Contractors and councils that mow embankments, ditches and dam faces need a radio-controlled tracked lawn mower with no seat, worked by someone standing on safe ground. The buyer runs the machines for years and pays for every repair. Worn parts must therefore be ordinary trade sizes and come off in the yard with hand tools.

The sites have no mains supply, and the machine must work all day with only short stops. The grass is wet and hides stumps and stones, and now and then a machine rolls over. It travels on a small trailer and passes garden gates. Where the ground gives no grip, the crew holds it on a line. Clippings and stones must not fly out at the front or rear.

| Need | Target or limit |
|---|---|
| Width of cut | 550 mm |
| Cutting height, set from the handset | at least 30 to 130 mm |
| Ground speed | 3 km/h |
| Slope | 45 degrees, climbing for 10 minutes at a stretch; a tether may help |
| Width, length, height | up to 1000, 1250 and 650 mm |
| Mass, ready to work | up to 180 kg |
| Blade tip speed | up to 96 m/s |
| Stop button pressed or radio lost | blade loses its drive; machine holds on the slope |
| Change of blade, drive belt (if any) or track | within an hour, with hand tools |
| Volume | 300 a year |
| Cost to build | about 4,000 euros |

## Design

## What 45 degrees asks

At the 180 kg limit the slope pulls with 180 x 9.81 x sin 45 = 1249 N, or 624 N a track. For a bump I take 3 g: 90 x 9.81 x 3 = 2650 N on each track.

Wet grass may not grip at 45 degrees, so the rear posts carry two lashing eyes. Half the slope's pull on an eye's 11 x 8 mm bar, 53 mm long between its corners, gives 8.3 N m / 161 mm3 = 51 MPa.

## Where power comes from, and what moves with the deck

| Choice | Taken | Alternative, and why it loses |
|---|---|---|
| Energy | petrol engine, generator, small battery | Battery alone: the blade takes up to 14 N m at 3000 rpm, 4.4 kW. A 6 kg lead-acid block holds 240 Wh, so one hour needs about 110 kg |
| Blade drive | on the crankshaft; engine rides on the deck | Engine on the frame: needs a blade spindle and a drive that follows 131 mm of lift |
| Track drive | one electric gearmotor a side | Belts or shafts from the engine: must follow the same lift and also reverse each track |
| Deck lift | parallelogram | Deck hinged 300 mm from the blade's axis: tilts about 25 degrees over the range |
| Sprocket | raised at the rear | At ground level: axis 99 mm up, which leaves the gearbox 39 mm above the ground |

At 3000 rpm a 550 mm blade has a tip speed of 86 m/s, so it needs no reduction.

## Pull at the tracks

A 2.4 N m motor through a 30:1 worm reducer at 72% gives 51.8 N m, of which I count on 51, with a peak of 100. The sprocket has 14 teeth for a 36 mm pitch, so the cords run at 14 x 36 / (2 pi) = 80.2 mm. That gives 636 N a track, and 3 km/h at 100 rpm.

The raised sprocket is wrapped over only 74 degrees, or 2.9 teeth. On wet rubber a leaning flank would push the track outward, so the flanks are parallel where the 16 mm core bars bear. The wedge angle is asin(16.5 / 80.2) = 12 degrees. One tooth with the whole peak at its tip bends at 1250 x 20 / (10 x 17² / 6) = 52 MPa.

The sprocket overhangs its 6205 bearing by 44.5 mm. The 25 mm C45 shaft bends there at 1250 x 44.5 / 1534 = 36 MPa, and the peak torque adds 100,000 / 3068 = 33 MPa of shear. The bearing sits in a flanged housing, and the reducer locates the shaft endwise. The motors have spring-applied brakes, because I don't trust this worm to hold a slope.

## Tracks that try to fold inward

Each track stands 76 mm outboard of the frame's edge. A bump twists that edge with 2650 x 0.076 = 200 N m. On 300 mm of 3 mm plate that would be 200,000 / (300 x 3² / 6) = 444 MPa, above the yield of S355. A closed 80 x 20 x 2 tube runs under each side plate, and a gusset passes the moment to the tray. Seven M10 bolts hold each track beam. Three pairs, 42 mm apart, take about 1.6 kN a bolt.

The beam is a folded 3 mm channel with three road wheels and a front idler. Every wheel runs on two sealed 6204 bearings. The idler's slot gives 40 mm of travel, 12 of it for tension and the rest for changing the track.

## Lifting an engine level

Four 150 mm cranks on two cross shafts carry the deck, and two tie rods link the shafts. The deck with its engine weighs about 37 kg (estimate), so the shafts need 37 x 9.81 x 0.15 = 54 N m. The 1500 N actuator works on 95 mm at its worst end and gives 142 N m. Its screw locks itself. The full stroke takes 100 / 8 = 12.5 s.

With the deck fully up, the recoil handle stands at 555 mm. Rails with their crown at 552 mm are only about 531 mm high beside it, so above a cut of about 127 mm a roll-over would land on the handle. The crown is therefore at 592 mm, which leaves 531 + 40 - 555 = 16 mm over the handle.

## A blade that meets stumps

The blade is 4 mm wear steel. Two M6 class 4.8 bolts at 35 mm radius drive it and shear at about 2 x 20.1 x 252 x 0.035 = 355 N m. A pilot centres the blade and keeps it on after that. The centre bolt's clamping friction comes on top of the 355 N m; its share is still to be worked out, and the crankshaft tested against a stump. The skirt clears the tip by 7.5 mm, and a 20 mm tube round its front takes knocks. The rear of the deck folds down and sends the grass under the tray. Rubber flaps hang front and rear.

## Current, cables and stopping

A climb draws 2 x 37 = 74 A, and the regulator gives 50 A. At 28 V that takes at least 1.4 kW of the engine's 4.5 away from the blade. Two 12 V 20 Ah blocks supply the rest.

Between climbs the generator could push up to 50 A back into them, which can overheat 20 Ah blocks and make them vent gas. The regulator therefore reads a sensor ring glued round the main fuse's input, which carries the battery's whole current, and holds the charge to the battery maker's limit, usually 0.3 x 20 = 6 A.

The engine's cables leave the box in arches that follow the deck. The generator's 13 mm lead hangs in a free loop from a gland set above the generator's whole travel. I estimate the loop's tightest bend at 63 mm radius.

The stop button cuts the relays, the contactor, the starter and the fuel valve, and earths the ignition. Lost radio does the same through the control board.

## Making 300 a year

A 30,000 euro mould would add 100 euros to each of a year's hoods, so the cost aim keeps the covers in folded sheet. Apart from a cheap steel-rule die for the flaps, only the wheel dishes, 4,800 a year in two sizes, earn press tools.

| Pieces | Material | Process | What it asks of the shape |
|---|---|---|---|
| Side plates, beams, deck plate, engine bed | S355, 2.5 to 3 mm | laser, fold | relief where a fold stops short |
| Tray | S235, 2 mm | laser, fold | two parallel bends |
| Box, lid, hood | DC01, 1.5 mm | laser, fold | flat faces |
| Cranks, gussets and, until bought ones replace them, sprockets | S355 | laser | flat outlines |
| Wheel dishes | DC01 | drawn | 6 mm inside radius |
| Wheel hubs | S355 | turned | seats bored after welding |
| Drive shafts, axles | C45 | turned | shoulders for the bearings |
| Bearing housings | 6061-T6 | turned | one axis |
| Guard rails | S235 tube | rolled, sawn | one radius |
| Flaps | natural rubber | die-cut | flat, from stock 4 mm sheet |

Engine, generator, motors, reducers, actuator, tracks, belt, bearings and all electrics but the control board are bought. Lead-acid blocks and stock worm reducers also serve the cost aim.

## Building it and getting at it

1. Weld and coat the frame, then press in bushes and nuts.
2. Fit the gearmotors, shafts, housings and sprockets, then the beams with their wheels.
3. Build engine, generator, belt and blade on the deck. Raise it into the frame from below with its lift shafts and pin the actuator.
4. Fit the electrics, box, hood and rails. Shims take up 1 mm a side.
5. Hang the flaps; lever on and tension the tracks.

For service, the batteries lift out under the lid. The belt comes out through a hatch under the deck, once the blade with its holder and the cover are off. One outside bolt frees each idler.

## Verdicts

| Target | Verdict |
|---|---|
| Cut 550 mm | met: the blade's leading corners run on a 550 mm circle |
| Height 30 to 130 mm | met: 20 to 151 mm |
| 3 km/h | met: 3.0 at rated motor speed |
| 45 degrees | to be tested: the rated 1272 N covers 1249 at 180 kg but leaves only 23 for rolling resistance (162 at 160 kg). Those 23 are under 2% of the load on the tracks, less than grass takes, so a machine near 180 kg needs stronger motors. Grip, tipping and the engine's oil supply at that angle are open too: tipping must be worked out from the measured centre of gravity, and the engine's maker must allow 45 degrees for 10 minutes, or another engine goes in |
| 10-minute climb | battery met: 24 A for 10 minutes is 4 Ah of 20; motor heat to be tested |
| Width, length | met: 890 and 1116 mm |
| Height | met: 592 mm, at the rails' crown |
| 180 kg | met on estimate: budget 140 kg, while the pieces add up to nearer 160; weigh the first machine |
| Tip speed | 86 m/s at 3000 rpm, but not yet assured: 96 m/s is reached at 96 x 60 / (3.14 x 0.55) = 3330 rpm, and the engine as listed has no governor limit. Its no-load speed must be capped below that |
| Stop and hold | drive cut met by the circuit; brake hold and blade run-down to be tested |
| Service within an hour | to be tested |
| Worn parts in trade sizes | met for tracks, belt, bearings, bushes and flaps, as a knife and a punch cut a flap, a rectangle with nine holes, from stock 4 mm rubber sheet; missed for blade and sprockets, which are made to drawing. The blade must become a stock mower blade for this cut; its holes are still to be settled, with the holder and pilot fitted to them and bolts that still shear at about 355 N m. The sprocket must be the track maker's own, bolted to its hub instead of welded, with its mesh worked out afresh and still 14 teeth, as 15 would pull only 1272 x 14 / 15 = 1187 N |
| All day without mains | open: an average draw under 50 A isn't enough, as the limit on the charging current returns a climb's 4 Ah slowly. At 6 A they take at least 4 / 6 h = 40 minutes. Whether easier mowing between climbs fills that time is to be tested, along with fuel use; if it doesn't, the blocks must give way to faster-charging ones |
| Nothing thrown out front or rear | missed at the front, where the flap ends 105 mm above the ground, as a longer one could be drawn under the skirt into the blade. Still to be worked out is a guard that reaches lower, yields to a bank and can't be drawn into the blade, without a longer nose, which already meets a sharp-footed 45 degree bank before the tracks do. The rear is to be tested |
| Roll-over | to be tested |
| 300 a year | not shown: the processes suit it, but the hours for welding and assembly are still to be worked out |
| 4,000 euros | not costed; served by folded sheet, stock drives, lead-acid and the direct blade. A priced parts list is due before release |

I accept these trade-offs, all but the second:

- The tracks run outside the cut and flatten uncut grass up to 170 mm beyond it on each side, so passes must overlap.
- With 2.9 teeth in mesh, worn sprockets must be renewed early. This one stays open: their life is to be tested, and the buyer, who pays for them, asked whether it will do.
- The beam bolts enter their bosses by only 8 mm, which is why the bosses are S355.
- The lift has limit switches but no height reading.

The model below doesn't have the stock blade, the track maker's sprocket or the lower front guard yet, and needs all three before its release.

design.py (build123d, millimetres) builds the pieces and their assembly, and ends with product, the parts list, where each made piece names the folder of its shop programs. Its other words: bodies: what moves as one, the first standing still; joins: how the copies of a body hold; joints: a tree, each at 0 in the pose drawn; stops: copies that meet at the end of a range; loops: pins that close a linkage; couples: gears, screws, belts and cables; cables: drawn only; order: each copy with the way it comes from, and how far; show: about six seconds of the product at work; in_place: wound, tied or threaded where it sits; yearly: how many are made in a year; spec: the ratings, loads, sizes and flows of such a product; drives: what moves each axis; tools: tool points with their payload; unit: two parts of one bought reducer or screw. Part 1 of 4:

FILE: design.py
"""Radio-controlled tracked slope mower, 550 mm cut. x to the right, y forward, z up; the switch panel is at the rear."""

import math
from functools import cache

from build123d import *


def sin(degrees):
    return math.sin(math.radians(degrees))


def cos(degrees):
    return math.cos(math.radians(degrees))


def tan(degrees):
    return math.tan(math.radians(degrees))


SIDES = (1, -1)  # right, left
CLEAR = {3: 3.4, 4: 4.5, 5: 5.5, 6: 6.6, 8: 9, 10: 11}  # clearance holes
CLINCH_HOLE = {4: 5.4, 5: 6.4, 6: 8.7}  # self-clinching nuts
WELD_NUT_HOLE = 10.5  # DIN 929 M8
STANDOFF_HOLE = 4.2  # self-clinching standoff M3

# Frame
FRAME_X, PLATE_T = 298, 3
INNER_X = FRAME_X - PLATE_T
FRAME_TOP, FRAME_FRONT, FRAME_LOW = 335, 553, 55
FLANGE_W, FLANGE_Y = 35, (-190, 500)
TRAY_T, TRAY_Z, TRAY_REAR, TRAY_LIP = 2, 160, -387, 216
BULKHEAD_Y, BULKHEAD_TOP = -197, 483
WALL_Y = BULKHEAD_Y - TRAY_T
FRONT_TUBE, FRONT_TUBE_AT = 40, (526, 205)
TUBE_WALL, TUBE_R, VENT_D = 2, 3, 5
SILL, SILL_X, SILL_Y = (20, 80), 304, (-375, 388)  # a closed tube under each side plate takes the track's roll moment
SILL_TOP, SILL_IN = FRAME_LOW + SILL[1], SILL_X - SILL[0] / 2
SILL_SLEEVE, SILL_HOLE = (19.8, SILL[0] + 2), 20  # outside and length of the sleeves that the beam's bolts clamp
GUSSET_Y, GUSSET_W = -207, 100
SHIM_T = 1  # box, hood and rails go on with this much room a side, and shims take it up

# Tracks: rubber, short pitch, 130 x 36 x 56 links, with a tread lug to the left and to the right by turns
TRACK_X, TRACK_W, TRACK_LINKS, TRACK_PITCH = 380, 130, 56, 36
CARCASS, TREAD, CORD, GUIDE_H = 12, 13, 6, 18
CORE_BAR_D, TRACK_HOLE_W, GUIDE_FOOT, GUIDE_TIP = 16, 20, 24, 12  # each link has a round-sided core bar and two guide lugs
WHEEL_D, IDLER_D = 110, 176
WHEEL_Y, WHEEL_Z = (-384, -100, 135), CARCASS + TREAD + WHEEL_D / 2
IDLER_Y, IDLER_Z = 324, CARCASS + TREAD + IDLER_D / 2
IDLER_TRAVEL, TAKE_UP = 40, 12  # the rest of the slot is slack for changing the track
DRIVE_Y, DRIVE_Z = -292, 230
TEETH, SPROCKET_T, SPROCKET_HOLES = 14, 10, 7
TOOTH_H, TOOTH_W, TOOTH_TIP_R, TOOTH_FILLET = 20, 17, 3, 2  # the teeth reach right through the carcass
TOOTH_KNEE, TOOTH_KNEE_R, TOOTH_TAPER = 10, 18, 25  # parallel flanks keep the core bars seated, and taper above the knee to let them run off
ROOT_R = TEETH * TRACK_PITCH / (2 * math.pi) - CORD
BEAM_W, BEAM_T, BEAM_TOP, BEAM_LOW, BEAM_Y, BEAM_WEB_END = 110, 3, 148, 55, (-401, 393), 175
BEAM_IN = BEAM_W - 2 * BEAM_T
BOSS_X = SILL_X + SILL_SLEEVE[1] / 2
BOSS_D, BOSS_L = 28, TRACK_X - BEAM_W / 2 - BOSS_X
BEAM_BOSSES = [*[(y, z) for y in (-340, -180, 100) for z in (74, 116)], (367, 105)]
YOKE_T, YOKE_BACK, TENSION_Z, BLOCK_Y, BLOCK_T = 4, 100, 165, 150, 12
YOKE_TOP, YOKE_PLATE_T, YOKE_FOOT = TENSION_Z - IDLER_Z + 13, 5, 75
HUB_L, HUB_D, HUB_COLLAR, DISH_IN, DISH_DEPTH, DISH_R = 84, 56, 60, 27, 20, 6
DISH_T = {WHEEL_D: 2.5, IDLER_D: 3}  # they bear the guide lugs' side load across a slope
DISH_HOLE = HUB_D + 0.3
WHEEL_BEARING = (20, 47, 14, 28.6)  # 6204: bore, outside, width, inner ring
DRIVE_BEARING = (25, 52, 15, 33.6)  # 6205
SEAT_TIGHT, JOURNAL_TIGHT, JOURNAL_SLIP = 0.02, 0.01, 0.015  # N7 in the hubs, k6 on the drive shafts, g6 on the fixed axles
AXLE_PLAY, YOKE_PLAY, WHEEL_FLOAT = 0.3, 0.5, 0.15  # each side: axle in its fork, yoke in the beam, bearing between shoulder and spacer
YOKE_W = BEAM_IN - 2 * YOKE_PLAY
IDLER_BOLT_L, IDLER_BORE, IDLER_NUT_T = 120, 10.5, 8  # one bolt, worked from outside, clamps the idler
AXLE_D, SPACER_D, END_TAP = 25, 25, 22

# Track drive: worm reducer of 50 mm centres, 30:1, under an 80 mm frame brushless motor
REDUCER_W, WORM_OFFSET, MOTOR_FACE, REDUCER_PCD, RATIO = 88, 50, 80, 85, 30
REDUCER_X = INNER_X - REDUCER_W / 2
MOTOR_W, MOTOR_L, MOTOR_PCD, MOTOR_FLANGE = 80, 160, 90, 10
SHAFT_D, KEY_W, KEY_H, KEY_SEAT, KEY_L = 25, 8, 7, 4, 45  # DIN 6885 key 8 x 7
KEYWAY_TO = SHAFT_D / 2 + 3.3
HOUSING_D, HOUSING_FLANGE, HOUSING_BODY, HOUSING_L, HOUSING_PILOT, HOUSING_SEAT = 100, 8, 66, 52, 60, 30
BEARING_FLOAT = 0.5  # each way: the reducer locates the shaft
BEARING_X = FRAME_X + HOUSING_SEAT
SPROCKET_HUB_X, SPROCKET_HUB_L, SPROCKET_HUB_D = BEARING_X + DRIVE_BEARING[2], 62, 44
DRIVE_KEYS = (-REDUCER_W / 2, 79)  # middles of the two keys, from the reducer's face
BIG_WASHER_T = 4

# Deck lift: a parallelogram
LIFT_Y, LIFT_Z, ARM, POSE = (-10, 470), 305, 150, -15  # the arms swing 26 degrees each way, for a cut 20 to 150 high
TIE_ARM, PUSH_ARM, CRANK_T, CRANK_X, PUSH_T = 55, 117, 6, 238, 5
LIFT_SHAFT_D, LIFT_SHAFT_L = 25, 547
PIVOT_BOSS_D, PIVOT_BOSS_L, PIVOT_SPIGOT = 35, 22, 28
PIVOT_BUSH, HANGER_BUSH = (16, 20, 26, 22), (16, 20, 26, 8)  # bore, outside, flange, length under the flange
BUSH_FLANGE, BUSH_TIGHT = 2, 0.04  # sold s7, for an H7 seat
BALL_OFFSET, BALL_SHANK, ROD_ENGAGED = 20, 43, 17  # ball joint M10
TIE_X = CRANK_X + CRANK_T + BALL_OFFSET
TIE_D, TIE_L, TIE_THREAD = 10, LIFT_Y[1] - LIFT_Y[0] - 2 * (BALL_SHANK - ROD_ENGAGED), 35
ACTUATOR_X, ANCHOR, FORK_GAP, PIN_D = -210, (239, 358), 21, 10
ACTUATOR_IN, ACTUATOR_OUT, ACTUATOR_MOTOR = 205, 305, (-40, 0)  # between the eyes of a 100 mm actuator; its motor lies beside it
ANCHOR_T, ANCHOR_Y, ANCHOR_TIP = 6, (140, 290), -188
PINS = [(y - ARM * cos(POSE), LIFT_Z + ARM * sin(POSE)) for y in LIFT_Y]
TIES = [(y - TIE_ARM * sin(POSE), LIFT_Z - TIE_ARM * cos(POSE)) for y in LIFT_Y]


def push_pin(angle):
    return LIFT_Y[0] + PUSH_ARM * sin(angle), LIFT_Z + PUSH_ARM * cos(angle)


ACTUATOR_L = math.dist(ANCHOR, push_pin(POSE))
ACTUATOR_WAY = (0, (push_pin(POSE)[0] - ANCHOR[0]) / ACTUATOR_L, (push_pin(POSE)[1] - ANCHOR[1]) / ACTUATOR_L)

# Deck, engine and blade
CUT, BLADE_W, BLADE_T, BLADE_Z, BLADE_BOLTS, EDGE_L, EDGE_ANGLE = 550, 56, 4, 47, 70, 110, 30
WING_L, WING_W, WING_ANGLE, WING_R = 140, 36, 25, 10  # the trailing corners are folded up along a slanted line
PILOT_FLANGE, PILOT_L, SHEAR_BOLT = (45, 5), 20, 6
ENGINE_Y, DECK_Z, DECK_T = 190, 120, 2.5
CHUTE_Y, CHUTE_DROP, CHUTE_ANGLE, CHUTE_R = -150, 58, 55, 4  # the deck's rear is folded down, and throws the grass under the tray
CHUTE_END = CHUTE_Y - CHUTE_DROP / tan(CHUTE_ANGLE)
SKIRT_R, SKIRT_H, SKIRT_TOE = 285, 82, 6
BUMPER_D, BUMPER_HALF, BUMPER_UP = 20, 60, 12
BUMPER_R = SKIRT_R + BUMPER_D / 2
HANGER_T, HANGER_X, HANGER_HOLE = 5, 230, 10.2
HANGER_SLEEVE = (HANGER_BUSH[0] - 0.04, 12)  # outside and length
BED_T, BED_H, BED_W, BED_FOOT, BED_Y = 3, 45, 230, 32, (-140, 312)
BED_Z = DECK_Z + BED_H
BED_BOLTS = [(s * (BED_W / 2 + 19), y) for s in SIDES for y in (-122, 50, 292)]
ENGINE_BOLTS = [(203 / 2 * cos(a), 203 / 2 * sin(a)) for a in (90, 210, 330)]  # three M8 on the 8 inch circle
GENERATOR_Y, GENERATOR_SHAFT, BELT_TRAVEL = -95, 15, 30
HATCH, HATCH_Y, COVER, COVER_T = (386, 124), 62, (168, 410), 1.5  # the belt is changed from below
COVER_BOLTS = [(s * 74, HATCH_Y + y) for s in SIDES for y in (-180, 0, 180)]
TIE_HOLES = [(s * x, 20) for s in SIDES for x in (70, 98)]  # for the ties of the engine's cables
GENERATOR_BOLTS = [(s * 70, t * 24) for s in SIDES for t in SIDES]
BELT_Z, PULLEY_W, ENGINE_PULLEY_D, GENERATOR_PULLEY_D = 144, 18, 100, 60
GROOVE_W, GROOVE_DEPTH, BELT_H = 9.7, 11, 8  # XPZ section
GROOVE_ANGLE = {ENGINE_PULLEY_D: 38, GENERATOR_PULLEY_D: 34}  # ISO 4183: the belt's flanks close on a small pulley
PULLEY_HUB, SLEEVE_D, HOLDER_T, HOLDER_L = 9, 40, 3, 100
HOLDER_Z = BLADE_Z + BLADE_T
SLEEVE_L = BELT_Z - PULLEY_W / 2 - PULLEY_HUB - HOLDER_Z - HOLDER_T
CRANK_KEY_L, CRANK_KEY_Z, CRANK_END = 63, 118, 80
TAIL_PIPE, TAIL_PIPE_TOP = (-108, 128), 240  # from the crankshaft and the engine's foot: under the hood's cut-out at every height

# Electrical box
SKIN_T, BOX_IN = 1.5, FRAME_X + SHIM_T
BOX_X = BOX_IN + SKIN_T
BOX_REAR, BOX_FRONT, CREASE_Z, CHIN_Z, CHIN = -470, -195, 400, 265, (-430, 218)
PANEL_LEAN, PANEL_L = 43, 98
LID_Z, LID_REAR, LID_LIP, LID_KNEE, HINGE_Y, HINGE_X, HINGE_L = 490, -409, (468, 480), -378, -238, 190, 60
TOP_KNEE, TOP_FRONT = -205, (-130, 479)
BOX_BOLTS = [(-324, 354), (-215, 312)]
BOX_SIDE_HOLES = [(-251, 353, 32), (-246, 387, 14), (-218, 417, 8), (-218, 393, 8)]
FAN_AT, FAN_PITCH, METER_AT, STOP_AT, MAIN_AT, SOCKET_AT, ROCKER_AT = (-192, 48), 71.5, (-101, 52), (-18, 50), (36, 50), (80, 32), (119, 32)
BUTTONS = [(75, 67), (120, 67), (186, 67), (159, 35)]
CATCH_X, CATCH_SCREWS = 276, (35, 62)
FAN_SCREWS = [(FAN_AT[0] + s * FAN_PITCH / 2, FAN_AT[1] + t * FAN_PITCH / 2) for s in SIDES for t in SIDES]
PANEL_SADDLES, WALL_SADDLES, CHIN_SADDLES = [(158, 80), (236, 59)], [(-86, 385), (93, 289)], [(0, 25)]
THROTTLE_AT = (-139, -166)
THROTTLE_BEND = 75  # the radius in which its push-pull cable leaves it
FINGER_Y, GUTTER, SPOUT = -372, (26, 10, 474), 6  # the gutter's width, depth and height, and how far it stands out of the box
PANEL = Plane((0, BOX_REAR, CREASE_Z), x_dir=(1, 0, 0), z_dir=(0, -cos(PANEL_LEAN), sin(PANEL_LEAN)))
REAR_WALL = Plane.XZ.offset(-BOX_REAR)
CHIN_FACE = Plane((0, *CHIN), x_dir=(1, 0, 0), z_dir=(0, CHIN[1] - CHIN_Z, BOX_REAR - CHIN[0]))
TOP_SLOPE = Plane((0, TOP_KNEE, LID_Z), x_dir=(1, 0, 0), z_dir=(0, LID_Z - TOP_FRONT[1], TOP_FRONT[0] - TOP_KNEE))
THROTTLE = TOP_SLOPE * Pos(THROTTLE_AT[0], THROTTLE_AT[1] - TOP_KNEE)

# Inside the box
BATTERY, POLE = (181, 77, 167), (70, -22)
BATTERY_X, BATTERY_Y = BATTERY[0] / 2, TRAY_REAR + TRAY_T + BATTERY[1] / 2  # under the lid: they lift straight out
CLAMP_W, CLAMP_FOOT, CLAMP_LIP, PAD_T = 30, 21, 24, 4
CLAMP_X, CLAMP_Y = BATTERY[0] + 15, BATTERY_Y + BATTERY[1] / 2 - TRAY_T - CLAMP_W / 2
UNITS_Y, DRAIN_D, DRAINS_Y = -251, 8, (-224, -372)
AIR_SLOT, AIR_SLOTS = (64, 8), [(s * 245, z) for s in SIDES for z in range(200, 280, 16)]  # the fan's air leaves past the reducers
DRIVER_AT, DRIVER_HOLES = (-105, UNITS_Y), [(s * 82, t * 36) for s in SIDES for t in SIDES]
CONTACTOR_AT, FUSE_AT = (28, UNITS_Y), (165, UNITS_Y)
BREAKERS_AT, BREAKER_L = (80, 305), 80  # upright on the bulkhead, with room for the leads at both ends
CONTACTOR_HOLES, RAIL_HOLES, FUSE_HOLES = [(0, 34), (0, -34)], [(26, 0), (-26, 0)], [(0, 38), (0, -38)]
BOARD_CORNER, BOARD_HOLE = 2, 3.2
BOARD_AT, BOARD, BOARD_HOLES, STANDOFF_L = (0, 420), (150, 90, 1.6), [(x, t * 40) for x in (-70, 70) for t in SIDES], 10
BOARD_PLUGS = {"supply": (-54, -36.5), "lift": (-35, -37), "engine": (-9, -36.5), "lamps": (18, -37), "coil": (36, -37), "fan": (54, -37),
               "receiver": (-52, 37), "driver": (-33, 37), "buttons": (-8, 37), "stop": (54, 36)}
REGULATOR_AT, RECEIVER_AT, MODULE_HOLES = (150, 420), (-140, 440), [(38, 0), (-38, 0)]
AERIAL_AT, AERIAL_D = (-20, 0), 6
SMALL_GLAND, LARGE_GLAND, GLAND_Z = (16, 8, 19, 25), (20, 14, 24, 30), 300  # thread, largest cable, across flats, height
GLANDS = {"stop": (140, GLAND_Z), "starter": (-95, GLAND_Z), "earth": (-125, GLAND_Z), "engine": (-155, GLAND_Z), "lamps": (-270, GLAND_Z), "lift": (ACTUATOR_X, 455)}
GENERATOR_GLAND = (250, 440)  # above the generator's whole travel, so that its thick lead hangs in a wide loop
BULKHEAD = Plane.XZ.offset(-WALL_Y)

# Hood and lamps
HOOD_Z, HOOD_Y, HOOD_KNEE, HOOD_NOSE, HOOD_LOW, HOOD_WALL_X = 472, 268, 433, (551, 440), 232, 255
HOOD_LEG_W, HOOD_FOOT, HOOD_BOLT, HOOD_CUT, HOOD_TAB = 64, 27, (275, 254), (243, 170), 33
HOOD_VALANCE, HOOD_BLEND, HOOD_TAB_X = (172, 14), 22, INNER_X - SHIM_T  # the legs sweep into a rim that runs on to the cut-out
FLAP_STOP, FLAP_STOP_X = (586, 228), (23, 53)  # two tongues of the hood stop the front flap short of its dead centre
VENT_X, VENT_Z, VENT = 145, (272, 294, 316), (110, 11)
LAMP_X, LAMP_L, LAMP_UP, LAMP_SCREWS = 163, 170, 80, 140
LAMPS_AT, GROMMET_BORE, GROMMET_HOLE = [(s * LAMP_X, LAMP_UP) for s in SIDES], 10, 14  # the lamps' leads pass under them
HOOD_SLOPE = Plane((0, HOOD_KNEE, HOOD_Z), x_dir=(1, 0, 0), z_dir=(0, HOOD_Z - HOOD_NOSE[1], HOOD_NOSE[0] - HOOD_KNEE))

# Guard rails
RAIL, RAIL_X, RAIL_R, RAIL_TOP, RAIL_Y = 25, 347.5, 1650, 592, (-464, 506)  # higher than the recoil handle with the deck fully up
RAIL_MID, RAIL_CENTRE_Z = sum(RAIL_Y) / 2, RAIL_TOP - RAIL / 2 - RAIL_R
RAIL_HALF = math.degrees(math.asin((RAIL_Y[1] - RAIL_MID) / (RAIL_R - RAIL / 2)))
POST_LOW, POST_OFF = (354, 245), RAIL_Y[1] - RAIL_MID - RAIL / 2
POST_MITRE = math.degrees(math.asin(POST_OFF / (RAIL_R - RAIL / 2)))
POST_TOP = RAIL_CENTRE_Z + (RAIL_R - RAIL / 2) * cos(POST_MITRE)
BAR_D, BAR_L = 20, 2 * RAIL_X - RAIL
BARS = [(y, RAIL_CENTRE_Z + math.sqrt(RAIL_R**2 - (y - RAIL_MID) ** 2)) for y in (-214, 488)]
BRACKET_T, BRACKET_H, BRACKET_LEG, BRACKET_HOLE, BRACKET_PITCH, BRACKET_SLOT = 4, 75, (58, 46), 28, 45, 14
BRACKETS = [(BOX_X + SHIM_T, RAIL_Y[0] + RAIL, POST_LOW[0] + BRACKET_H / 2), (FRAME_X + SHIM_T, RAIL_Y[1], POST_LOW[1] + BRACKET_H / 2)]
REAR_RAIL_BOLTS, FRONT_RAIL_BOLTS = ([(y + BRACKET_HOLE, z + t * BRACKET_PITCH / 2) for t in SIDES] for _, y, z in BRACKETS)
EYE_L, EYE_T, EYE_BAR = 66, 8, 11
SHIM_W = 26

# Flaps
FLAP_AT, FLAP_W, FLAP_T = [(-407, 186), (568, 205)], 570, 4
FLAP_DROP = (180, 100)  # the front one is too short to be drawn under the skirt into the blade
FLAP_TOP, FLAP_CORNER, FLAP_TAP = -11, 4, 16
FLAP_ROD_D, LEAF_T, LEAF_W, LEAF_PITCH, LEAF_DROP, LEAF_CURL, LEAF_R = 12, 2, 182, 187, 38, 280, 6.3
LEAF_HOLES, LEAF_HOLE_Z = (-75, 0, 75), -24
FLAP_BOLTS = [k * LEAF_PITCH + x for k in (-1, 0, 1) for x in LEAF_HOLES]
STRIP_L, STRIP_W, STRIP_T, FLAP_SPACER = 2 * LEAF_PITCH + LEAF_W, 16, 6, (16, 15)


# ---------------------------------------------------------------- sketches and plain features

def outline(*points):
    """A closed outline; a third number rounds that corner."""
    stops = []
    for k, point in enumerate(points):
        here, before, after = (Vector(*p[:2]) for p in (point, points[k - 1], points[(k + 1) % len(points)]))
        if len(point) == 2:
            stops.append((here,))
            continue
        u, v, r = (before - here).normalized(), (after - here).normalized(), point[2]
        half = math.acos(u.dot(v)) / 2
        stops.append((here + u * r / math.tan(half), here + (u + v).normalized() * (r / math.sin(half) - r), here + v * r / math.tan(half)))
    edges = []
    for stop, following in zip(stops, stops[1:] + stops[:1]):
        if len(stop) == 3:
            edges.append(Edge.make_three_point_arc(*stop))
        if (stop[-1] - following[0]).length > 1e-6:
            edges.append(Edge.make_line(stop[-1], following[0]))
    face = Face(Wire(edges))
    return face if face.normal_at().Z > 0 else -face


def folded(points, t, r=None):
    """The section of a folded sheet. The metal lies to the left of the line; r is the inside radius."""
    r, line = r or t, [Vector(*p) for p in points]
    ways = [(b - a).normalized() for a, b in zip(line, line[1:])]
    lefts = [Vector(-w.Y, w.X) for w in ways]
    near, far = [tuple(line[0])[:2]], [tuple(line[0] + lefts[0] * t)[:2]]
    for k in range(1, len(line) - 1):
        turns_left = ways[k - 1].cross(ways[k]).Z > 0
        across = line[k] + (lefts[k - 1] + lefts[k]) * t / (1 + lefts[k - 1].dot(lefts[k]))
        near.append((line[k].X, line[k].Y, r + t if turns_left else r))
        far.append((across.X, across.Y, r if turns_left else r + t))
    return outline(*near, tuple(line[-1])[:2], tuple(line[-1] + lefts[-1] * t)[:2], *far[::-1])


def rect(u0, u1, v0, v1, r=0):
    return outline(*[(u, v, r) if r else (u, v) for u, v in ((u0, v0), (u1, v0), (u1, v1), (u0, v1))])


def runs(circles):
    """The outward direction, in degrees, of each straight run round circles (u, v, r) that are listed anticlockwise."""
    return [math.degrees(math.atan2(b[1] - a[1], b[0] - a[0]) - math.acos((a[2] - b[2]) / math.dist(a[:2], b[:2]))) for a, b in zip(circles, circles[1:] + circles[:1])]


def band(circles, grow=0):
    """The line of a belt round these circles."""
    ways, edges = runs(circles), []
    on = lambda c, a: Vector(c[0] + (c[2] + grow) * cos(a), c[1] + (c[2] + grow) * sin(a))
    for k, circle in enumerate(circles):
        wrap = (ways[k] - ways[k - 1]) % 360
        edges.append(Edge.make_three_point_arc(*(on(circle, ways[k - 1] + f * wrap) for f in (0, 0.5, 1))))
        edges.append(Edge.make_line(on(circle, ways[k]), on(circles[(k + 1) % len(circles)], ways[k])))
    return Wire(edges)


def prism(face, start, end, plane=Plane.XY, mode=Mode.ADD):
    """Extrudes a sketch between two offsets of a plane."""
    return extrude(plane.offset(start) * face, amount=end - start, dir=plane.z_dir, mode=mode)


def disc(d, at=(0, 0)):
    return Face(Wire.make_circle(d / 2, Plane((*at, 0))))


def rod(d, start, end, at=(0, 0), plane=Plane.XY, mode=Mode.ADD):
    return prism(disc(d, at), start, end, plane, mode)


def holes(d, places, start, end, plane=Plane.XY):
    return extrude([plane.offset(start) * disc(d, at) for at in places], amount=end - start, dir=plane.z_dir, mode=Mode.SUBTRACT)


def turned(profile, mode=Mode.ADD):
    """Revolves a profile of (diameter, z) about Z; a third number rounds that corner."""
    return revolve(Plane.XZ * outline(*[(p[0] / 2, *p[1:]) for p in profile]), Axis.Z, mode=mode)


def slot(length, width, at=(0, 0), upright=False):
    half = [length / 2, width / 2][::-1 if upright else 1]
    circles = [(at[0] + s * (half[0] - width / 2), at[1] + s * (half[1] - width / 2), width / 2) for s in SIDES]
    return Face(band(circles))


def hexagon(across):
    return outline(*[(across / math.sqrt(3) * cos(a), across / math.sqrt(3) * sin(a)) for a in range(0, 360, 60)])


def circle_of(pcd, count=4, first=45):
    return [(pcd / 2 * cos(first + 360 * k / count), pcd / 2 * sin(first + 360 * k / count)) for k in range(count)]


def around(centre, places):
    return [(centre[0] + u, centre[1] + v) for u, v in places]


def tapped_end(d, depth, at, way):
    """A blind tapped hole in the end of a round piece, with its deeper core hole."""
    core, deep = d - PITCH[d], depth + 4 * PITCH[d]
    turned([(0, at), (d + 1, at), (d, at + way * 0.5), (d, at + way * depth), (core, at + way * depth), (core, at + way * deep), (0, at + way * (deep + 0.3 * core))], Mode.SUBTRACT)


PITCH = {3: 0.5, 4: 0.7, 5: 0.8, 6: 1, 8: 1.25, 10: 1.5, 12: 1.75}
SUB, YZ, XZ = Mode.SUBTRACT, Plane.YZ, Plane.XZ


# ---------------------------------------------------------------- frame

def make_side_plate_right():
    bend = FRAME_TOP - 2 * PLATE_T
    with BuildPart() as plate:
        with BuildSketch(YZ.offset(INNER_X)):
            add(outline((-425, SILL_TOP, 20), (465, SILL_TOP, 20), (500, 181, 20), (586, 181, 12), (586, 225, 12), (FRAME_FRONT, 236, 8),
                        (FRAME_FRONT, FRAME_TOP, 6), (-280, FRAME_TOP, 10), (-310, 372, 10), (-370, 372, 10), (-393, 428, 8), (-438, 428, 8), (-438, 245, 10), (-425, 228, 10)))
            add(rect(*FLANGE_Y, bend, FRAME_TOP + 1), mode=SUB)
            for y, way in zip(FLANGE_Y, (-1, 1)):
                add(slot(20, 4, (y + way * 2, FRAME_TOP), upright=True), mode=SUB)  # bend relief
            with Locations((DRIVE_Y, DRIVE_Z)):
                Circle(HOUSING_PILOT / 2 + 0.15, mode=SUB)
                with PolarLocations(REDUCER_PCD / 2, 4, 45):
                    Circle(CLEAR[8] / 2, mode=SUB)
            with Locations(*[(y, LIFT_Z) for y in LIFT_Y]):
                Circle(PIVOT_SPIGOT / 2 + 0.15, mode=SUB)
            with Locations(*FRONT_RAIL_BOLTS):
                Circle(CLEAR[8] / 2, mode=SUB)
            with Locations(*REAR_RAIL_BOLTS):
                Circle(WELD_NUT_HOLE / 2, mode=SUB)
            with Locations(*FLAP_AT):
                Circle(CLEAR[6] / 2, mode=SUB)
            with Locations(*BOX_BOLTS):
                Circle(CLINCH_HOLE[5] / 2, mode=SUB)
        extrude(amount=PLATE_T)
        prism(folded([(FRAME_X, bend), (FRAME_X, FRAME_TOP), (FRAME_X - FLANGE_W, FRAME_TOP)], PLATE_T), -FLANGE_Y[1], -FLANGE_Y[0], XZ)
        holes(CLINCH_HOLE[6], [HOOD_BOLT], bend, FRAME_TOP)
    return plate.part


def make_side_plate_left():
    with BuildPart() as plate:
        add(make_side_plate_right())
        mirror(about=YZ, mode=Mode.REPLACE)
    return plate.part


TRAY_SCREWS = around(DRIVER_AT, DRIVER_HOLES) + around(CONTACTOR_AT, CONTACTOR_HOLES) + around(FUSE_AT, FUSE_HOLES)
WALL_SCREWS = around(REGULATOR_AT, MODULE_HOLES) + around(RECEIVER_AT, MODULE_HOLES) + around(BREAKERS_AT, RAIL_HOLES)


def make_tray():  # floor and bulkhead of the box, and the frame's rear cross member
    under = TRAY_Z - TRAY_T
    with BuildPart() as tray:
        prism(folded([(TRAY_REAR, TRAY_LIP), (TRAY_REAR, under), (BULKHEAD_Y, under), (BULKHEAD_Y, BULKHEAD_TOP)], TRAY_T), -INNER_X, INNER_X, YZ)
        prism(rect(0.5 - FRAME_X, FRAME_X - 0.5, FRAME_TOP + 2, BULKHEAD_TOP), -TRAY_T, 0, BULKHEAD)
        holes(CLINCH_HOLE[4], TRAY_SCREWS, under, TRAY_Z)
        holes(DRAIN_D, [(s * (INNER_X - 12), y) for s in SIDES for y in DRAINS_Y], under, TRAY_Z)
        for at in AIR_SLOTS:
            prism(slot(*AIR_SLOT, at), -TRAY_T, 0, BULKHEAD, SUB)
        holes(CLINCH_HOLE[6], [(s * CLAMP_X, CLAMP_Y) for s in SIDES], under, TRAY_Z)
        holes(CLINCH_HOLE[4], WALL_SCREWS, -TRAY_T, 0, BULKHEAD)
        holes(AERIAL_D + 1, around(RECEIVER_AT, [AERIAL_AT]), -TRAY_T, 0, BULKHEAD)
        holes(STANDOFF_HOLE, around(BOARD_AT, BOARD_HOLES), -TRAY_T, 0, BULKHEAD)
        holes(SMALL_GLAND[0] + 0.4, GLANDS.values(), -TRAY_T, 0, BULKHEAD)
        holes(LARGE_GLAND[0] + 0.4, [GENERATOR_GLAND], -TRAY_T, 0, BULKHEAD)
    return tray.part


def box_tube(width, height=None):
    u, v = width / 2, (height or width) / 2
    return rect(-u, u, -v, v, TUBE_R) - rect(TUBE_WALL - u, u - TUBE_WALL, TUBE_WALL - v, v - TUBE_WALL, TUBE_R - TUBE_WALL)


SILL_Z = FRAME_LOW + SILL[1] / 2
SILL_HOLES = around((0, -SILL_Z), BEAM_BOSSES)


def make_sill():
    with BuildPart() as tube:
        prism(box_tube(*SILL), -SILL_Y[1], -SILL_Y[0], XZ)
        holes(SILL_HOLE, SILL_HOLES, -SILL[0] / 2, SILL[0] / 2, YZ)
    return tube.part


def make_sill_sleeve():
    return sleeve(SILL_SLEEVE[0], CLEAR[10], SILL_SLEEVE[1])


def make_gusset():  # from the sill to the tray, in line with the bulkhead, which carries the moment across
    under, low = TRAY_Z - TRAY_T, FRAME_LOW + TUBE_R
    with BuildPart() as gusset:
        with BuildSketch(XZ):
            add(outline((SILL_IN - 14, low, 6), (SILL_IN, low), (SILL_IN, SILL_TOP), (INNER_X, SILL_TOP + 3), (INNER_X, under - 4), (INNER_X - 4, under),
                        (INNER_X - GUSSET_W, under), (INNER_X - GUSSET_W, under - 12, 6)))
        extrude(amount=PLATE_T / 2, both=True)
    return gusset.part


def make_front_tube():
    with BuildPart() as tube:
        prism(box_tube(FRONT_TUBE), -INNER_X, INNER_X, YZ)
        holes(VENT_D, [(0, 0)], -FRONT_TUBE / 2, 0)  # vent and drain
    return tube.part


def make_actuator_bracket():  # level with the side plate's flange, which takes the actuator's pull edgewise
    root = FLANGE_W - FRAME_X
    with BuildPart() as bracket:
        with BuildSketch():
            add(outline((root, ANCHOR_Y[0]), (ANCHOR_TIP, ANCHOR[0] - 28, 10), (ANCHOR_TIP, ANCHOR[0] + 28, 10), (root, ANCHOR_Y[1])))
        extrude(amount=-ANCHOR_T)
    return bracket.part


def make_actuator_ear():
    foot = FRAME_TOP - ANCHOR[1]
    with BuildPart() as ear:
        with BuildSketch(YZ):
            add(outline((-19, foot), (19, foot), (13, 14, 12), (-13, 14, 12)))
            Circle(PIN_D / 2 + 0.15, mode=SUB)
        extrude(amount=PUSH_T / 2, both=True)
    return ear.part


PIVOT_OUTSIDE = [(PIVOT_SPIGOT - 1, 0), (PIVOT_SPIGOT, 0.5), (PIVOT_SPIGOT, PLATE_T), (PIVOT_BOSS_D, PLATE_T), (PIVOT_BOSS_D, PIVOT_BOSS_L - 1), (PIVOT_BOSS_D - 2, PIVOT_BOSS_L)]
PIVOT_INSIDE = [(PIVOT_BUSH[1] + 1, PIVOT_BOSS_L), (PIVOT_BUSH[1], PIVOT_BOSS_L - 0.5), (PIVOT_BUSH[1], 0.5), (PIVOT_BUSH[1] + 1, 0)]


def make_pivot_boss():
    with BuildPart() as boss:
        turned(PIVOT_OUTSIDE + PIVOT_INSIDE)
    return boss.part


# ---------------------------------------------------------------- running gear

def make_track_beam():
    half, nose = BEAM_W / 2, (BEAM_TOP - BEAM_LOW) / 2 - 1
    with BuildPart() as beam:
        prism(folded([(half, BEAM_LOW), (half, BEAM_TOP), (-half, BEAM_TOP), (-half, BEAM_LOW)], BEAM_T), -BEAM_Y[1], -BEAM_Y[0], XZ)
        with BuildSketch(YZ):
            add(outline((BEAM_Y[0], BEAM_LOW, 22), (BEAM_Y[1], BEAM_LOW, nose), (BEAM_Y[1], BEAM_TOP, 30), (BEAM_WEB_END, BEAM_TOP), (BEAM_WEB_END, BEAM_TOP + 5), (BEAM_Y[0], BEAM_TOP + 5)))
            add(slot(24, 4, (BEAM_WEB_END + 2, BEAM_TOP), upright=True), mode=SUB)  # bend relief
            with Locations(*[(y, WHEEL_Z) for y in WHEEL_Y]):
                Circle(CLEAR[10] / 2, mode=SUB)
            add(slot(IDLER_TRAVEL + CLEAR[10], CLEAR[10], (IDLER_Y + TAKE_UP - IDLER_TRAVEL / 2, IDLER_Z)), mode=SUB)
        extrude(amount=half, both=True, mode=Mode.INTERSECT)
        prism(rect(-half, half, BEAM_WEB_END, BEAM_Y[1]), BEAM_TOP - 2 * BEAM_T, BEAM_TOP, mode=SUB)  # the fork for the idler
        prism(slot(120, 30, (0, DRIVE_Y), upright=True), BEAM_TOP - BEAM_T, BEAM_TOP, mode=SUB)  # the sprocket's teeth dip in here
        prism(rect(-32, 32, BEAM_Y[0] - 10, BEAM_Y[0] + 26, 6), BEAM_TOP - BEAM_T, BEAM_TOP, mode=SUB)  # the track's guide lugs pass here
    return beam.part


BOSS_OUTSIDE = [(BOSS_D - 1, 0), (BOSS_D, 0.5), (BOSS_D, BOSS_L - 0.5), (BOSS_D - 1, BOSS_L)]


def make_beam_boss():
    with BuildPart() as boss:
        turned([(11, 0), *BOSS_OUTSIDE, (11, BOSS_L), (10, BOSS_L - 0.5), (10, 0.5)])  # tapped M10
    return boss.part


def make_idler_nut():  # about the idler's axle; its fork slides on the beam's front boss, so that it needs no spanner
    mid, jaw, prong, throat, reach = BEAM_BOSSES[-1][1] - IDLER_Z, BOSS_D / 2 + 4, 7, 14, 76
    with BuildPart() as nut:
        with BuildSketch(YZ):
            add(outline((-15, -12, 8), (8, mid - jaw - prong, 10), (reach, mid - jaw - prong, 3), (reach, mid + jaw + prong, 3), (-15, mid + jaw + prong, 8)))
            add(slot(2 * reach, 2 * jaw, (throat + reach, mid)), mode=SUB)
            Circle(10 / 2, mode=SUB)  # tapped M10
        extrude(amount=IDLER_NUT_T / 2, both=True)
    return nut.part


def make_tension_block():
    with BuildPart() as block:
        with BuildSketch(XZ):
            add(outline((-30, BEAM_TOP - TENSION_Z), (30, BEAM_TOP - TENSION_Z), (16, 16, 8), (-16, 16, 8)))
            Circle(12 / 2, mode=SUB)  # tapped M12
        extrude(amount=BLOCK_T / 2, both=True)
    return block.part


def make_yoke_arm():  # about the idler's axle
    with BuildPart() as arm:
        with BuildSketch(YZ):
            add(outline((-YOKE_BACK, -18), (18, -18, 16), (18, 18, 16), (-45, 18, 15), (-72, YOKE_TOP, 6), (-YOKE_BACK, YOKE_TOP)))
            Circle(CLEAR[10] / 2, mode=SUB)
        extrude(amount=YOKE_T / 2, both=True)
    return arm.part


def make_yoke_plate():  # the tension screw bears on it; its foot runs under the beam's web and keeps the yoke from tipping
    half, foot = YOKE_W / 2 - YOKE_T, BEAM_TOP - BEAM_T - 0.5 - IDLER_Z
    with BuildPart() as plate:
        prism(folded([(0, YOKE_TOP), (0, foot), (-YOKE_FOOT, foot)], YOKE_PLATE_T, 1.5 * YOKE_PLATE_T), -half, half, YZ)
    return plate.part


def mirrored(profile):
    return [*profile, *[(d, -z) for d, z in profile[::-1]]]


SEAT_Z = HUB_L / 2 - WHEEL_BEARING[2]
HUB_BORE, HUB_SEAT = 41, WHEEL_BEARING[1] - SEAT_TIGHT
HUB_OUTSIDE = [(HUB_D - 1, HUB_L / 2), (HUB_D, HUB_L / 2 - 0.5), (HUB_D, DISH_IN), (HUB_COLLAR, DISH_IN), (HUB_COLLAR, DISH_IN - 3), (HUB_D - 6, DISH_IN - 15)]
HUB_INSIDE = [(HUB_SEAT + 1, HUB_L / 2), (HUB_SEAT, HUB_L / 2 - 0.5), (HUB_SEAT, SEAT_Z), (HUB_BORE, SEAT_Z)]


def make_wheel_hub():
    with BuildPart() as hub:
        turned(mirrored(HUB_OUTSIDE) + mirrored(HUB_INSIDE)[::-1])
    return hub.part


def dish(d):
    with BuildPart() as part:
        revolve(XZ * folded([(DISH_HOLE / 2, 0), (d / 2, 0), (d / 2, DISH_DEPTH)], DISH_T[d], DISH_R), Axis.Z)
    return part.part


def make_wheel_dish():
    return dish(WHEEL_D)


def make_idler_dish():
    return dish(IDLER_D)


def axle_profile(length):
    journal, shoulder = WHEEL_BEARING[0] - JOURNAL_SLIP, SEAT_Z - WHEEL_FLOAT
    return [(journal - 2, length / 2), (journal, length / 2 - 1), (journal, shoulder), (AXLE_D, shoulder)]


AXLE_L = (BEAM_IN - 2 * AXLE_PLAY, YOKE_W - 2 * YOKE_T - 2 * AXLE_PLAY)  # the bolts draw the fork onto the axle's ends, and leave the bearings free
SPACER_L, SPACER_BORE = [(length - HUB_L) / 2 - WHEEL_FLOAT for length in AXLE_L], WHEEL_BEARING[0] + 0.2


def make_wheel_axle():
    with BuildPart() as axle:
        turned(mirrored([(0, AXLE_L[0] / 2), *axle_profile(AXLE_L[0])]))
        for way in SIDES:
            tapped_end(10, END_TAP, way * AXLE_L[0] / 2, -way)
    return axle.part


def make_idler_axle():
    end = AXLE_L[1] / 2
    with BuildPart() as axle:
        turned(mirrored([(IDLER_BORE, end - 0.5), (IDLER_BORE + 1, end), *axle_profile(AXLE_L[1])]))
    return axle.part


def sleeve(outside, bore, length):
    with BuildPart() as part:
        with BuildSketch():
            Circle(outside / 2)
            Circle(bore / 2, mode=SUB)
        extrude(amount=length)
    return part.part


def make_wheel_spacer():
    return sleeve(SPACER_D, SPACER_BORE, SPACER_L[0])


def make_idler_spacer():
    return sleeve(SPACER_D, SPACER_BORE, SPACER_L[1])


def make_sprocket():
    half, taper = TOOTH_W / 2, (TOOTH_H - TOOTH_KNEE) * tan(TOOTH_TAPER)
    flank = lambda s: [(ROOT_R - 6, s * half), (ROOT_R + TOOTH_KNEE, s * half, TOOTH_KNEE_R), (ROOT_R + TOOTH_H, s * (half - taper), TOOTH_TIP_R)]
    with BuildPart() as sprocket:
        with BuildSketch() as plan:
            Circle(ROOT_R)
            with PolarLocations(0, TEETH):
                add(outline(*flank(-1), *flank(1)[::-1]))
            fillet(plan.vertices().filter_by(lambda v: abs(Vector(v).length - ROOT_R) < 0.01), TOOTH_FILLET)
            with PolarLocations(49, SPROCKET_HOLES):
                Circle(14, mode=SUB)
            Circle(SPROCKET_HUB_D / 2 + 0.15, mode=SUB)
        extrude(amount=SPROCKET_T / 2, both=True)
    return sprocket.part


def keyed_bore(d, length, width=KEY_W, to=KEYWAY_TO):
    turned([(0, 0), (d + 1, 0), (d, 0.5), (d, length - 0.5), (d + 1, length), (0, length)], SUB)
    prism(rect(0, to, -width / 2, width / 2), 0, length, mode=SUB)


SPROCKET_SHOULDER = TRACK_X - SPROCKET_T / 2 - SPROCKET_HUB_X
SPROCKET_HUB = [(33, 0), (38, 2.5), (38, 9), (50, 20), (50, SPROCKET_SHOULDER), (SPROCKET_HUB_D, SPROCKET_SHOULDER), (SPROCKET_HUB_D, SPROCKET_HUB_L - 1), (SPROCKET_HUB_D - 2, SPROCKET_HUB_L)]


def make_sprocket_hub():
    with BuildPart() as hub:
        turned([(0, 0), *SPROCKET_HUB, (0, SPROCKET_HUB_L)])
        keyed_bore(SHAFT_D, SPROCKET_HUB_L)
    return hub.part


SHAFT_ENDS, SLIP_D, COLLAR_D = (2 - REDUCER_W, SPROCKET_HUB_X + SPROCKET_HUB_L - 2 - INNER_X), SHAFT_D - 0.03, 32
COLLAR_L, JOURNAL_D = BEARING_X - INNER_X, SHAFT_D + JOURNAL_TIGHT
DRIVE_SHAFT = [(SLIP_D - 2, SHAFT_ENDS[0]), (SLIP_D, SHAFT_ENDS[0] + 1), (SLIP_D, 0), (COLLAR_D, 0), (COLLAR_D, COLLAR_L), (JOURNAL_D, COLLAR_L), (JOURNAL_D, COLLAR_L + 14), (SLIP_D, COLLAR_L + 15),
               (SLIP_D, SHAFT_ENDS[1] - 1), (SLIP_D - 2, SHAFT_ENDS[1])]


def make_drive_shaft():
    with BuildPart() as shaft:
        turned([(0, SHAFT_ENDS[0]), *DRIVE_SHAFT, (0, SHAFT_ENDS[1])])
        for end, way in zip(SHAFT_ENDS, SIDES):
            tapped_end(10, END_TAP, end, way)
        for z in DRIVE_KEYS:
            prism(slot(KEY_L, KEY_W, (0, z), upright=True), SHAFT_D / 2 - KEY_SEAT, SHAFT_D, YZ, SUB)
    return shaft.part


CLIP_Z, CLIP_GROOVE = HOUSING_SEAT + DRIVE_BEARING[2] + BEARING_FLOAT, (55, 2.15)  # DIN 472 circlip 52 x 2
HOUSING_OUTSIDE = [(HOUSING_PILOT - 1, -2.5), (HOUSING_PILOT, -2), (HOUSING_PILOT, 0), (HOUSING_D, 0), (HOUSING_D, HOUSING_FLANGE), (HOUSING_BODY, HOUSING_FLANGE), (HOUSING_BODY, HOUSING_L - 1), (HOUSING_BODY - 2, HOUSING_L)]
HOUSING_INSIDE = [(DRIVE_BEARING[1] + 2, HOUSING_L), (DRIVE_BEARING[1], HOUSING_L - 1), (DRIVE_BEARING[1], HOUSING_SEAT - BEARING_FLOAT), (46, HOUSING_SEAT - BEARING_FLOAT), (46, -2.5)]


def make_bearing_housing():
    with BuildPart() as housing:
        turned(HOUSING_OUTSIDE + HOUSING_INSIDE)
        rod(CLIP_GROOVE[0], CLIP_Z, CLIP_Z + CLIP_GROOVE[1], mode=SUB)
        holes(CLEAR[8], circle_of(REDUCER_PCD), 0, HOUSING_FLANGE)
    return housing.part



def tail_to(y, r=SKIRT_R):
    """The length of a tail that ends at y."""
    return (ENGINE_Y - y - r * sin(SKIRT_TOE)) / cos(SKIRT_TOE)


def horseshoe(r, tail):
    """The deck's line about the crankshaft: an arc with two tails that draw in toward the rear."""
    x, y = r * cos(SKIRT_TOE), -r * sin(SKIRT_TOE)
    end = (x - tail * sin(SKIRT_TOE), y - tail * cos(SKIRT_TOE))
    return Face(Wire([Edge.make_line(end, (x, y)), Edge.make_three_point_arc((x, y), (0, r), (-x, y)), Edge.make_line((-x, y), (-end[0], end[1])), Edge.make_line((-end[0], end[1]), end)]))


def make_deck_plate():
    rim, flat_end = SKIRT_R + 4, CHUTE_Y + 8
    half = rim * cos(SKIRT_TOE) - tail_to(flat_end, rim) * sin(SKIRT_TOE)
    with BuildPart() as plate:
        with BuildSketch():
            add(horseshoe(rim, tail_to(flat_end, rim)))
            add(slot(*HATCH, (0, HATCH_Y - ENGINE_Y), upright=True), mode=SUB)
            with Locations(*around((0, -ENGINE_Y), BED_BOLTS)):
                Circle(CLEAR[8] / 2, mode=SUB)
            with Locations(*around((0, -ENGINE_Y), COVER_BOLTS)):
                Circle(CLINCH_HOLE[6] / 2, mode=SUB)
        extrude(amount=-DECK_T)
        prism(folded([(flat_end - ENGINE_Y, 0), (CHUTE_Y - ENGINE_Y, 0), (CHUTE_END - ENGINE_Y, -CHUTE_DROP)], DECK_T, CHUTE_R), -half, half, YZ)
    return plate.part


def make_belt_cover():
    with BuildPart() as cover:
        with BuildSketch():
            with Locations((0, HATCH_Y)):
                RectangleRounded(*COVER, 20)
            with Locations((0, ENGINE_Y)):
                Circle(SLEEVE_D / 2 + 4, mode=SUB)
            with Locations(*COVER_BOLTS):
                Circle(CLEAR[6] / 2, mode=SUB)
        extrude(amount=-COVER_T)
    return cover.part


def make_deck_skirt():  # open at the rear, under the chute
    tail, knee, slope = tail_to(CHUTE_END + 4), tail_to(CHUTE_Y + 4), tan(CHUTE_ANGLE) * cos(SKIRT_TOE)
    with BuildPart() as skirt:
        with BuildSketch():
            add(horseshoe(SKIRT_R, tail))
            add(horseshoe(SKIRT_R - DECK_T, tail + 5), mode=SUB)
        extrude(amount=-SKIRT_H)
        for s in SIDES:  # the tails follow the chute
            radial = Vector(s * cos(SKIRT_TOE), -sin(SKIRT_TOE))
            wall = Plane(radial * SKIRT_R, x_dir=(-s * sin(SKIRT_TOE), -cos(SKIRT_TOE), 0), z_dir=radial * -s)
            prism(outline((knee, 0), (tail + 1, 0), (tail + 1, (knee - tail - 1) * slope)), -2 * DECK_T, 2 * DECK_T, wall, SUB)
    return skirt.part

def make_deck_bumper():  # a tube round the skirt's front edge keeps a stump from pushing it into the blade
    with BuildPart() as bumper:
        start = Plane((BUMPER_R * sin(BUMPER_HALF), BUMPER_R * cos(BUMPER_HALF), 0), x_dir=UP, z_dir=(-cos(BUMPER_HALF), sin(BUMPER_HALF), 0))
        revolve(start * (disc(BUMPER_D) - disc(BUMPER_D - 2 * TUBE_WALL)), Axis.Z, 2 * BUMPER_HALF)
    return bumper.part


def make_deck_hanger():  # about its pin
    foot = DECK_Z - PINS[0][1]
    with BuildPart() as hanger:
        with BuildSketch(YZ):
            add(outline((-70, foot), (-16, foot), (18, -14, 20), (18, 18, 16), (-16, 18, 16)))
            Circle(HANGER_HOLE / 2, mode=SUB)
        extrude(amount=HANGER_T / 2, both=True)
    return hanger.part


def make_hanger_sleeve():  # the bolt clamps it on the hanger, and the bush turns on it
    return sleeve(HANGER_SLEEVE[0], HANGER_HOLE, HANGER_SLEEVE[1])


def make_engine_bed():  # the belt runs inside it
    half = BED_W / 2
    with BuildPart() as bed:
        prism(folded([(half + BED_FOOT, BED_T), (half, BED_T), (half, BED_H), (-half, BED_H), (-half, BED_T), (-half - BED_FOOT, BED_T)], BED_T), -BED_Y[1], -BED_Y[0], XZ)
        for y, way in zip(BED_Y, (-1, 1)):  # end walls keep fingers from the pulleys
            wall = [(y + way * 2 * BED_T, 2), (y + way * 2 * BED_T, BED_H), (y, BED_H)]
            prism(folded(wall[::way], BED_T), 2 * BED_T + 1 - half, half - 2 * BED_T - 1, YZ)
        with BuildSketch():
            with Locations((0, ENGINE_Y)):
                Circle(82 / 2)
                with Locations(*ENGINE_BOLTS):
                    Circle(CLEAR[8] / 2)
            add(slot(72, 64, (0, GENERATOR_Y), upright=True))
            with Locations(*around((0, GENERATOR_Y), GENERATOR_BOLTS)):
                Circle(CLINCH_HOLE[6] / 2)
            with Locations(*BED_BOLTS):
                Circle(CLEAR[8] / 2)
            with Locations(*TIE_HOLES):
                Circle(3)
        extrude(amount=BED_H, mode=SUB)
    return bed.part


GROOVE_FOOT = {d: GROOVE_W - 2 * GROOVE_DEPTH * tan(angle / 2) for d, angle in GROOVE_ANGLE.items()}


def pulley(d, hub):
    mid = hub + PULLEY_W / 2
    turned([(0, 0), *([(SLEEVE_D, 0), (SLEEVE_D, hub)] if hub else []), (d, hub), (d, hub + PULLEY_W), (0, hub + PULLEY_W)])
    turned([(d, mid - GROOVE_W / 2), (d, mid + GROOVE_W / 2), (d - 2 * GROOVE_DEPTH, mid + GROOVE_FOOT[d] / 2), (d - 2 * GROOVE_DEPTH, mid - GROOVE_FOOT[d] / 2)], SUB)


def make_engine_pulley():
    with BuildPart() as part:
        pulley(ENGINE_PULLEY_D, PULLEY_HUB)
        keyed_bore(SHAFT_D, PULLEY_HUB + PULLEY_W)
    return part.part


SMALL_KEY, SMALL_KEYWAY_TO = 5, GENERATOR_SHAFT / 2 + 2.3  # DIN 6885 key 5 x 5


def make_generator_pulley():
    with BuildPart() as part:
        pulley(GENERATOR_PULLEY_D, 0)
        keyed_bore(GENERATOR_SHAFT, PULLEY_W, SMALL_KEY, SMALL_KEYWAY_TO)
    return part.part


def make_blade_sleeve():
    with BuildPart() as part:
        turned([(0, 0), (SLEEVE_D, 0), (SLEEVE_D, SLEEVE_L - 1), (SLEEVE_D - 2, SLEEVE_L), (0, SLEEVE_L)])
        keyed_bore(SHAFT_D, SLEEVE_L)
    return part.part


BLADE_HOLES = [(s * BLADE_BOLTS / 2, 0) for s in SIDES]
PILOT_OUTSIDE = [(PILOT_FLANGE[0], -PILOT_FLANGE[1]), (PILOT_FLANGE[0], 0), (SLIP_D, 0), (SLIP_D, PILOT_L - 1), (SLIP_D - 2, PILOT_L)]
PILOT_BORE = 10.5


def make_blade_pilot():  # centres the blade in the sleeve's bore, and keeps it on when a strike shears its two bolts
    with BuildPart() as pilot:
        turned([(PILOT_BORE, -PILOT_FLANGE[1]), *PILOT_OUTSIDE, (PILOT_BORE, PILOT_L)])
    return pilot.part


def make_blade_holder():
    half = BLADE_W / 2 + 6
    with BuildPart() as holder:
        prism(folded([(-half, 18), (-half, 0), (half, 0), (half, 18)], HOLDER_T), -HOLDER_L / 2, HOLDER_L / 2, YZ)
        holes(SHAFT_D + 0.5, [(0, 0)], 0, HOLDER_T)
        holes(CLEAR[SHEAR_BOLT], BLADE_HOLES, 0, HOLDER_T)
    return holder.part


BLADE_TIP = math.sqrt((CUT / 2) ** 2 - (BLADE_W / 2) ** 2)


def wing():
    """A trailing corner, folded up. It is drawn from where the fold leaves the trailing edge, with x along the fold."""
    length, neutral = math.hypot(WING_L, WING_W), WING_R + 0.43 * BLADE_T
    ends_at = lambda v: (v * WING_L / WING_W, length - v * WING_W / WING_L)  # the blank's two edges, so far beyond the fold
    taken, corner, axis = math.radians(WING_ANGLE) * neutral, WING_L * WING_W / length, Pos(0, 0, WING_R + BLADE_T)
    with BuildPart() as part:
        revolve(XZ * rect(0, length, 0, BLADE_T), Axis(axis.position, (1, 0, 0)), WING_ANGLE)
        loft([axis * Rot(a, 0, 0) * (XZ * rect(*ends_at(math.radians(a) * neutral), -WING_R - BLADE_T - 1, 1 - WING_R)) for a in (k * WING_ANGLE / 4 for k in range(-1, 6))], mode=Mode.INTERSECT)
        flat = Plane(axis * Rot(WING_ANGLE, 0, 0) * Pos(0, 0, -WING_R - BLADE_T))
        prism(outline(*[(u, 0) for u in ends_at(taken)], (ends_at(corner)[0], corner - taken)), 0, BLADE_T, flat)
    return Pos(BLADE_TIP - WING_L, BLADE_W / 2) * Rot(0, 0, -math.degrees(math.atan2(WING_W, WING_L))) * part.part


def make_blade_blank():  # a bar of full width from tip to tip
    half, folded_corner = BLADE_W / 2, wing()
    with BuildPart() as blade:
        with BuildSketch():
            Rectangle(2 * BLADE_TIP, BLADE_W)
            Circle(SHAFT_D / 2, mode=SUB)  # reamed for the pilot
            with Locations(*BLADE_HOLES):
                Circle(CLEAR[SHEAR_BOLT] / 2, mode=SUB)
            with PolarLocations(0, 2):
                add(outline((BLADE_TIP - WING_L, half), (BLADE_TIP, half - WING_W), (BLADE_TIP, half)), mode=SUB)
        extrude(amount=BLADE_T)
        with PolarLocations(0, 2):  # the wings that lift the grass
            add(folded_corner)
    return blade.part


def make_blade():  # turns clockwise, seen from above
    half, back = BLADE_W / 2, BLADE_T / tan(EDGE_ANGLE)
    with BuildPart() as blade:
        add(make_blade_blank())
        for turn in (0, 180):
            prism(outline((-half, 0), (back - half, BLADE_T), (-half, BLADE_T)), BLADE_TIP - EDGE_L, BLADE_TIP, YZ.rotated((0, 0, turn)), SUB)
    return blade.part


def make_lift_shaft():
    with BuildPart() as shaft:
        rod(LIFT_SHAFT_D, -LIFT_SHAFT_L / 2, LIFT_SHAFT_L / 2)
        for way in SIDES:
            tapped_end(12, END_TAP, way * LIFT_SHAFT_L / 2, -way)
    return shaft.part


def make_bell_crank():  # the arm points to the rear and the short leg down
    with BuildPart() as crank:
        with BuildSketch(YZ):
            add(Face(band([(-ARM, 0, 18), (0, 0, 22)])))
            add(Face(band([(0, -TIE_ARM, 14), (0, 0, 22)])))
            Circle(LIFT_SHAFT_D / 2 + 0.15, mode=SUB)
            with Locations((-ARM, 0)):
                Circle(HANGER_BUSH[1] / 2, mode=SUB)  # reamed
            with Locations((0, -TIE_ARM)):
                Circle(10.2 / 2, mode=SUB)
        extrude(amount=CRANK_T / 2, both=True)
    return crank.part


def make_actuator_crank():
    with BuildPart() as crank:
        with BuildSketch(YZ):
            add(Face(band([(0, PUSH_ARM, 14), (0, 0, 24)])))
            Circle(LIFT_SHAFT_D / 2 + 0.15, mode=SUB)
            with Locations((0, PUSH_ARM)):
                Circle(PIN_D / 2 + 0.15, mode=SUB)
        extrude(amount=PUSH_T / 2, both=True)
    return crank.part


def make_tie_rod():  # M10 at both ends
    with BuildPart() as part:
        rod(TIE_D, 0, TIE_L)
    return part.part


# ---------------------------------------------------------------- box, hood and rails

PANEL_TOP = (BOX_REAR + PANEL_L * sin(PANEL_LEAN), CREASE_Z + PANEL_L * cos(PANEL_LEAN))


def make_box_shell():
    with BuildPart() as shell:
        prism(folded([PANEL_TOP, (BOX_REAR, CREASE_Z), (BOX_REAR, CHIN_Z), CHIN, (TRAY_REAR - 0.5, CHIN[1])], SKIN_T), -BOX_IN, BOX_IN, YZ)
        for s in SIDES:  # the side plates pass here
            prism(rect(s * (INNER_X - SHIM_T), s * BOX_X, CHIN[1] - 1, CHIN_Z + 8), -TRAY_REAR, -BOX_REAR + 1, XZ, SUB)
            prism(rect(s * (INNER_X - 7), s * BOX_X, CHIN[0] + 8, TRAY_REAR), CHIN[1], CHIN[1] + SKIN_T, mode=SUB)  # drains, and clears the rail nuts
        with BuildSketch(PANEL):
            for at, d in ((FAN_AT, 74), (METER_AT, 52.4), (STOP_AT, 22.4), (MAIN_AT, 22.4), (SOCKET_AT, 22.4)):
                with Locations(at):
                    Circle(d / 2)
            with Locations(*BUTTONS):
                Circle(12.3 / 2)
            with Locations(ROCKER_AT):
                Rectangle(12.9, 19.2)
            with Locations(*FAN_SCREWS, *PANEL_SADDLES, *[(s * CATCH_X, up) for s in SIDES for up in CATCH_SCREWS]):
                Circle(CLEAR[4] / 2)
        extrude(amount=-SKIN_T, mode=SUB)
        holes(CLEAR[4], WALL_SADDLES, -SKIN_T, 0, REAR_WALL)
        holes(CLEAR[4], CHIN_SADDLES, -SKIN_T, 0, CHIN_FACE)
    return shell.part


def make_box_side():
    under = LID_Z - SKIN_T
    with BuildPart() as side:
        with BuildSketch(YZ):
            add(outline((BOX_REAR, CHIN_Z, 3), CHIN, (-428, 152, 8), (-380, 148, 10), (-348, 190, 15), (-348, DRIVE_Z + 56, 54), (BOX_FRONT, DRIVE_Z + 56, 6),
                        (BOX_FRONT, under - 1.6), (TOP_KNEE, under), (LID_KNEE + 1, under), (LID_REAR + 4, LID_LIP[1] - 0.6), (LID_REAR + 4, PANEL_TOP[1] - 2), (BOX_REAR, CREASE_Z, 3)))
            for y, z, d in BOX_SIDE_HOLES:
                with Locations((y, z)):
                    Circle(d / 2, mode=SUB)
            add(slot(44, 30, (FINGER_Y, under)), mode=SUB)  # a finger lifts the lid here
            add(rect(HINGE_Y - GUTTER[0] / 2 - 0.3, HINGE_Y + GUTTER[0] / 2 + 0.3, GUTTER[2], GUTTER[2] + GUTTER[1] + 0.5, 1), mode=SUB)  # the gutter runs out here
            with Locations(*BOX_BOLTS):
                Circle(CLEAR[5] / 2, mode=SUB)
            with Locations(FLAP_AT[0]):
                Circle(CLEAR[6] / 2, mode=SUB)
            with Locations(*REAR_RAIL_BOLTS):
                Circle(CLEAR[8] / 2, mode=SUB)
        extrude(amount=SKIN_T / 2, both=True)
    return side.part


def make_box_shim():  # slid in from the front, between the box's side and the frame
    r = SHIM_W / 2
    with BuildPart() as shim:
        with BuildSketch(YZ):
            bolts = [*REAR_RAIL_BOLTS, *BOX_BOLTS]
            for a, b in zip(bolts, bolts[1:]):
                add(Face(band([(*a, r), (*b, r)])))
            with Locations(*REAR_RAIL_BOLTS):
                Circle(CLEAR[8] / 2, mode=SUB)
            with Locations(*BOX_BOLTS):
                Circle(CLEAR[6] / 2, mode=SUB)
        extrude(amount=SHIM_T / 2, both=True)
    return shim.part
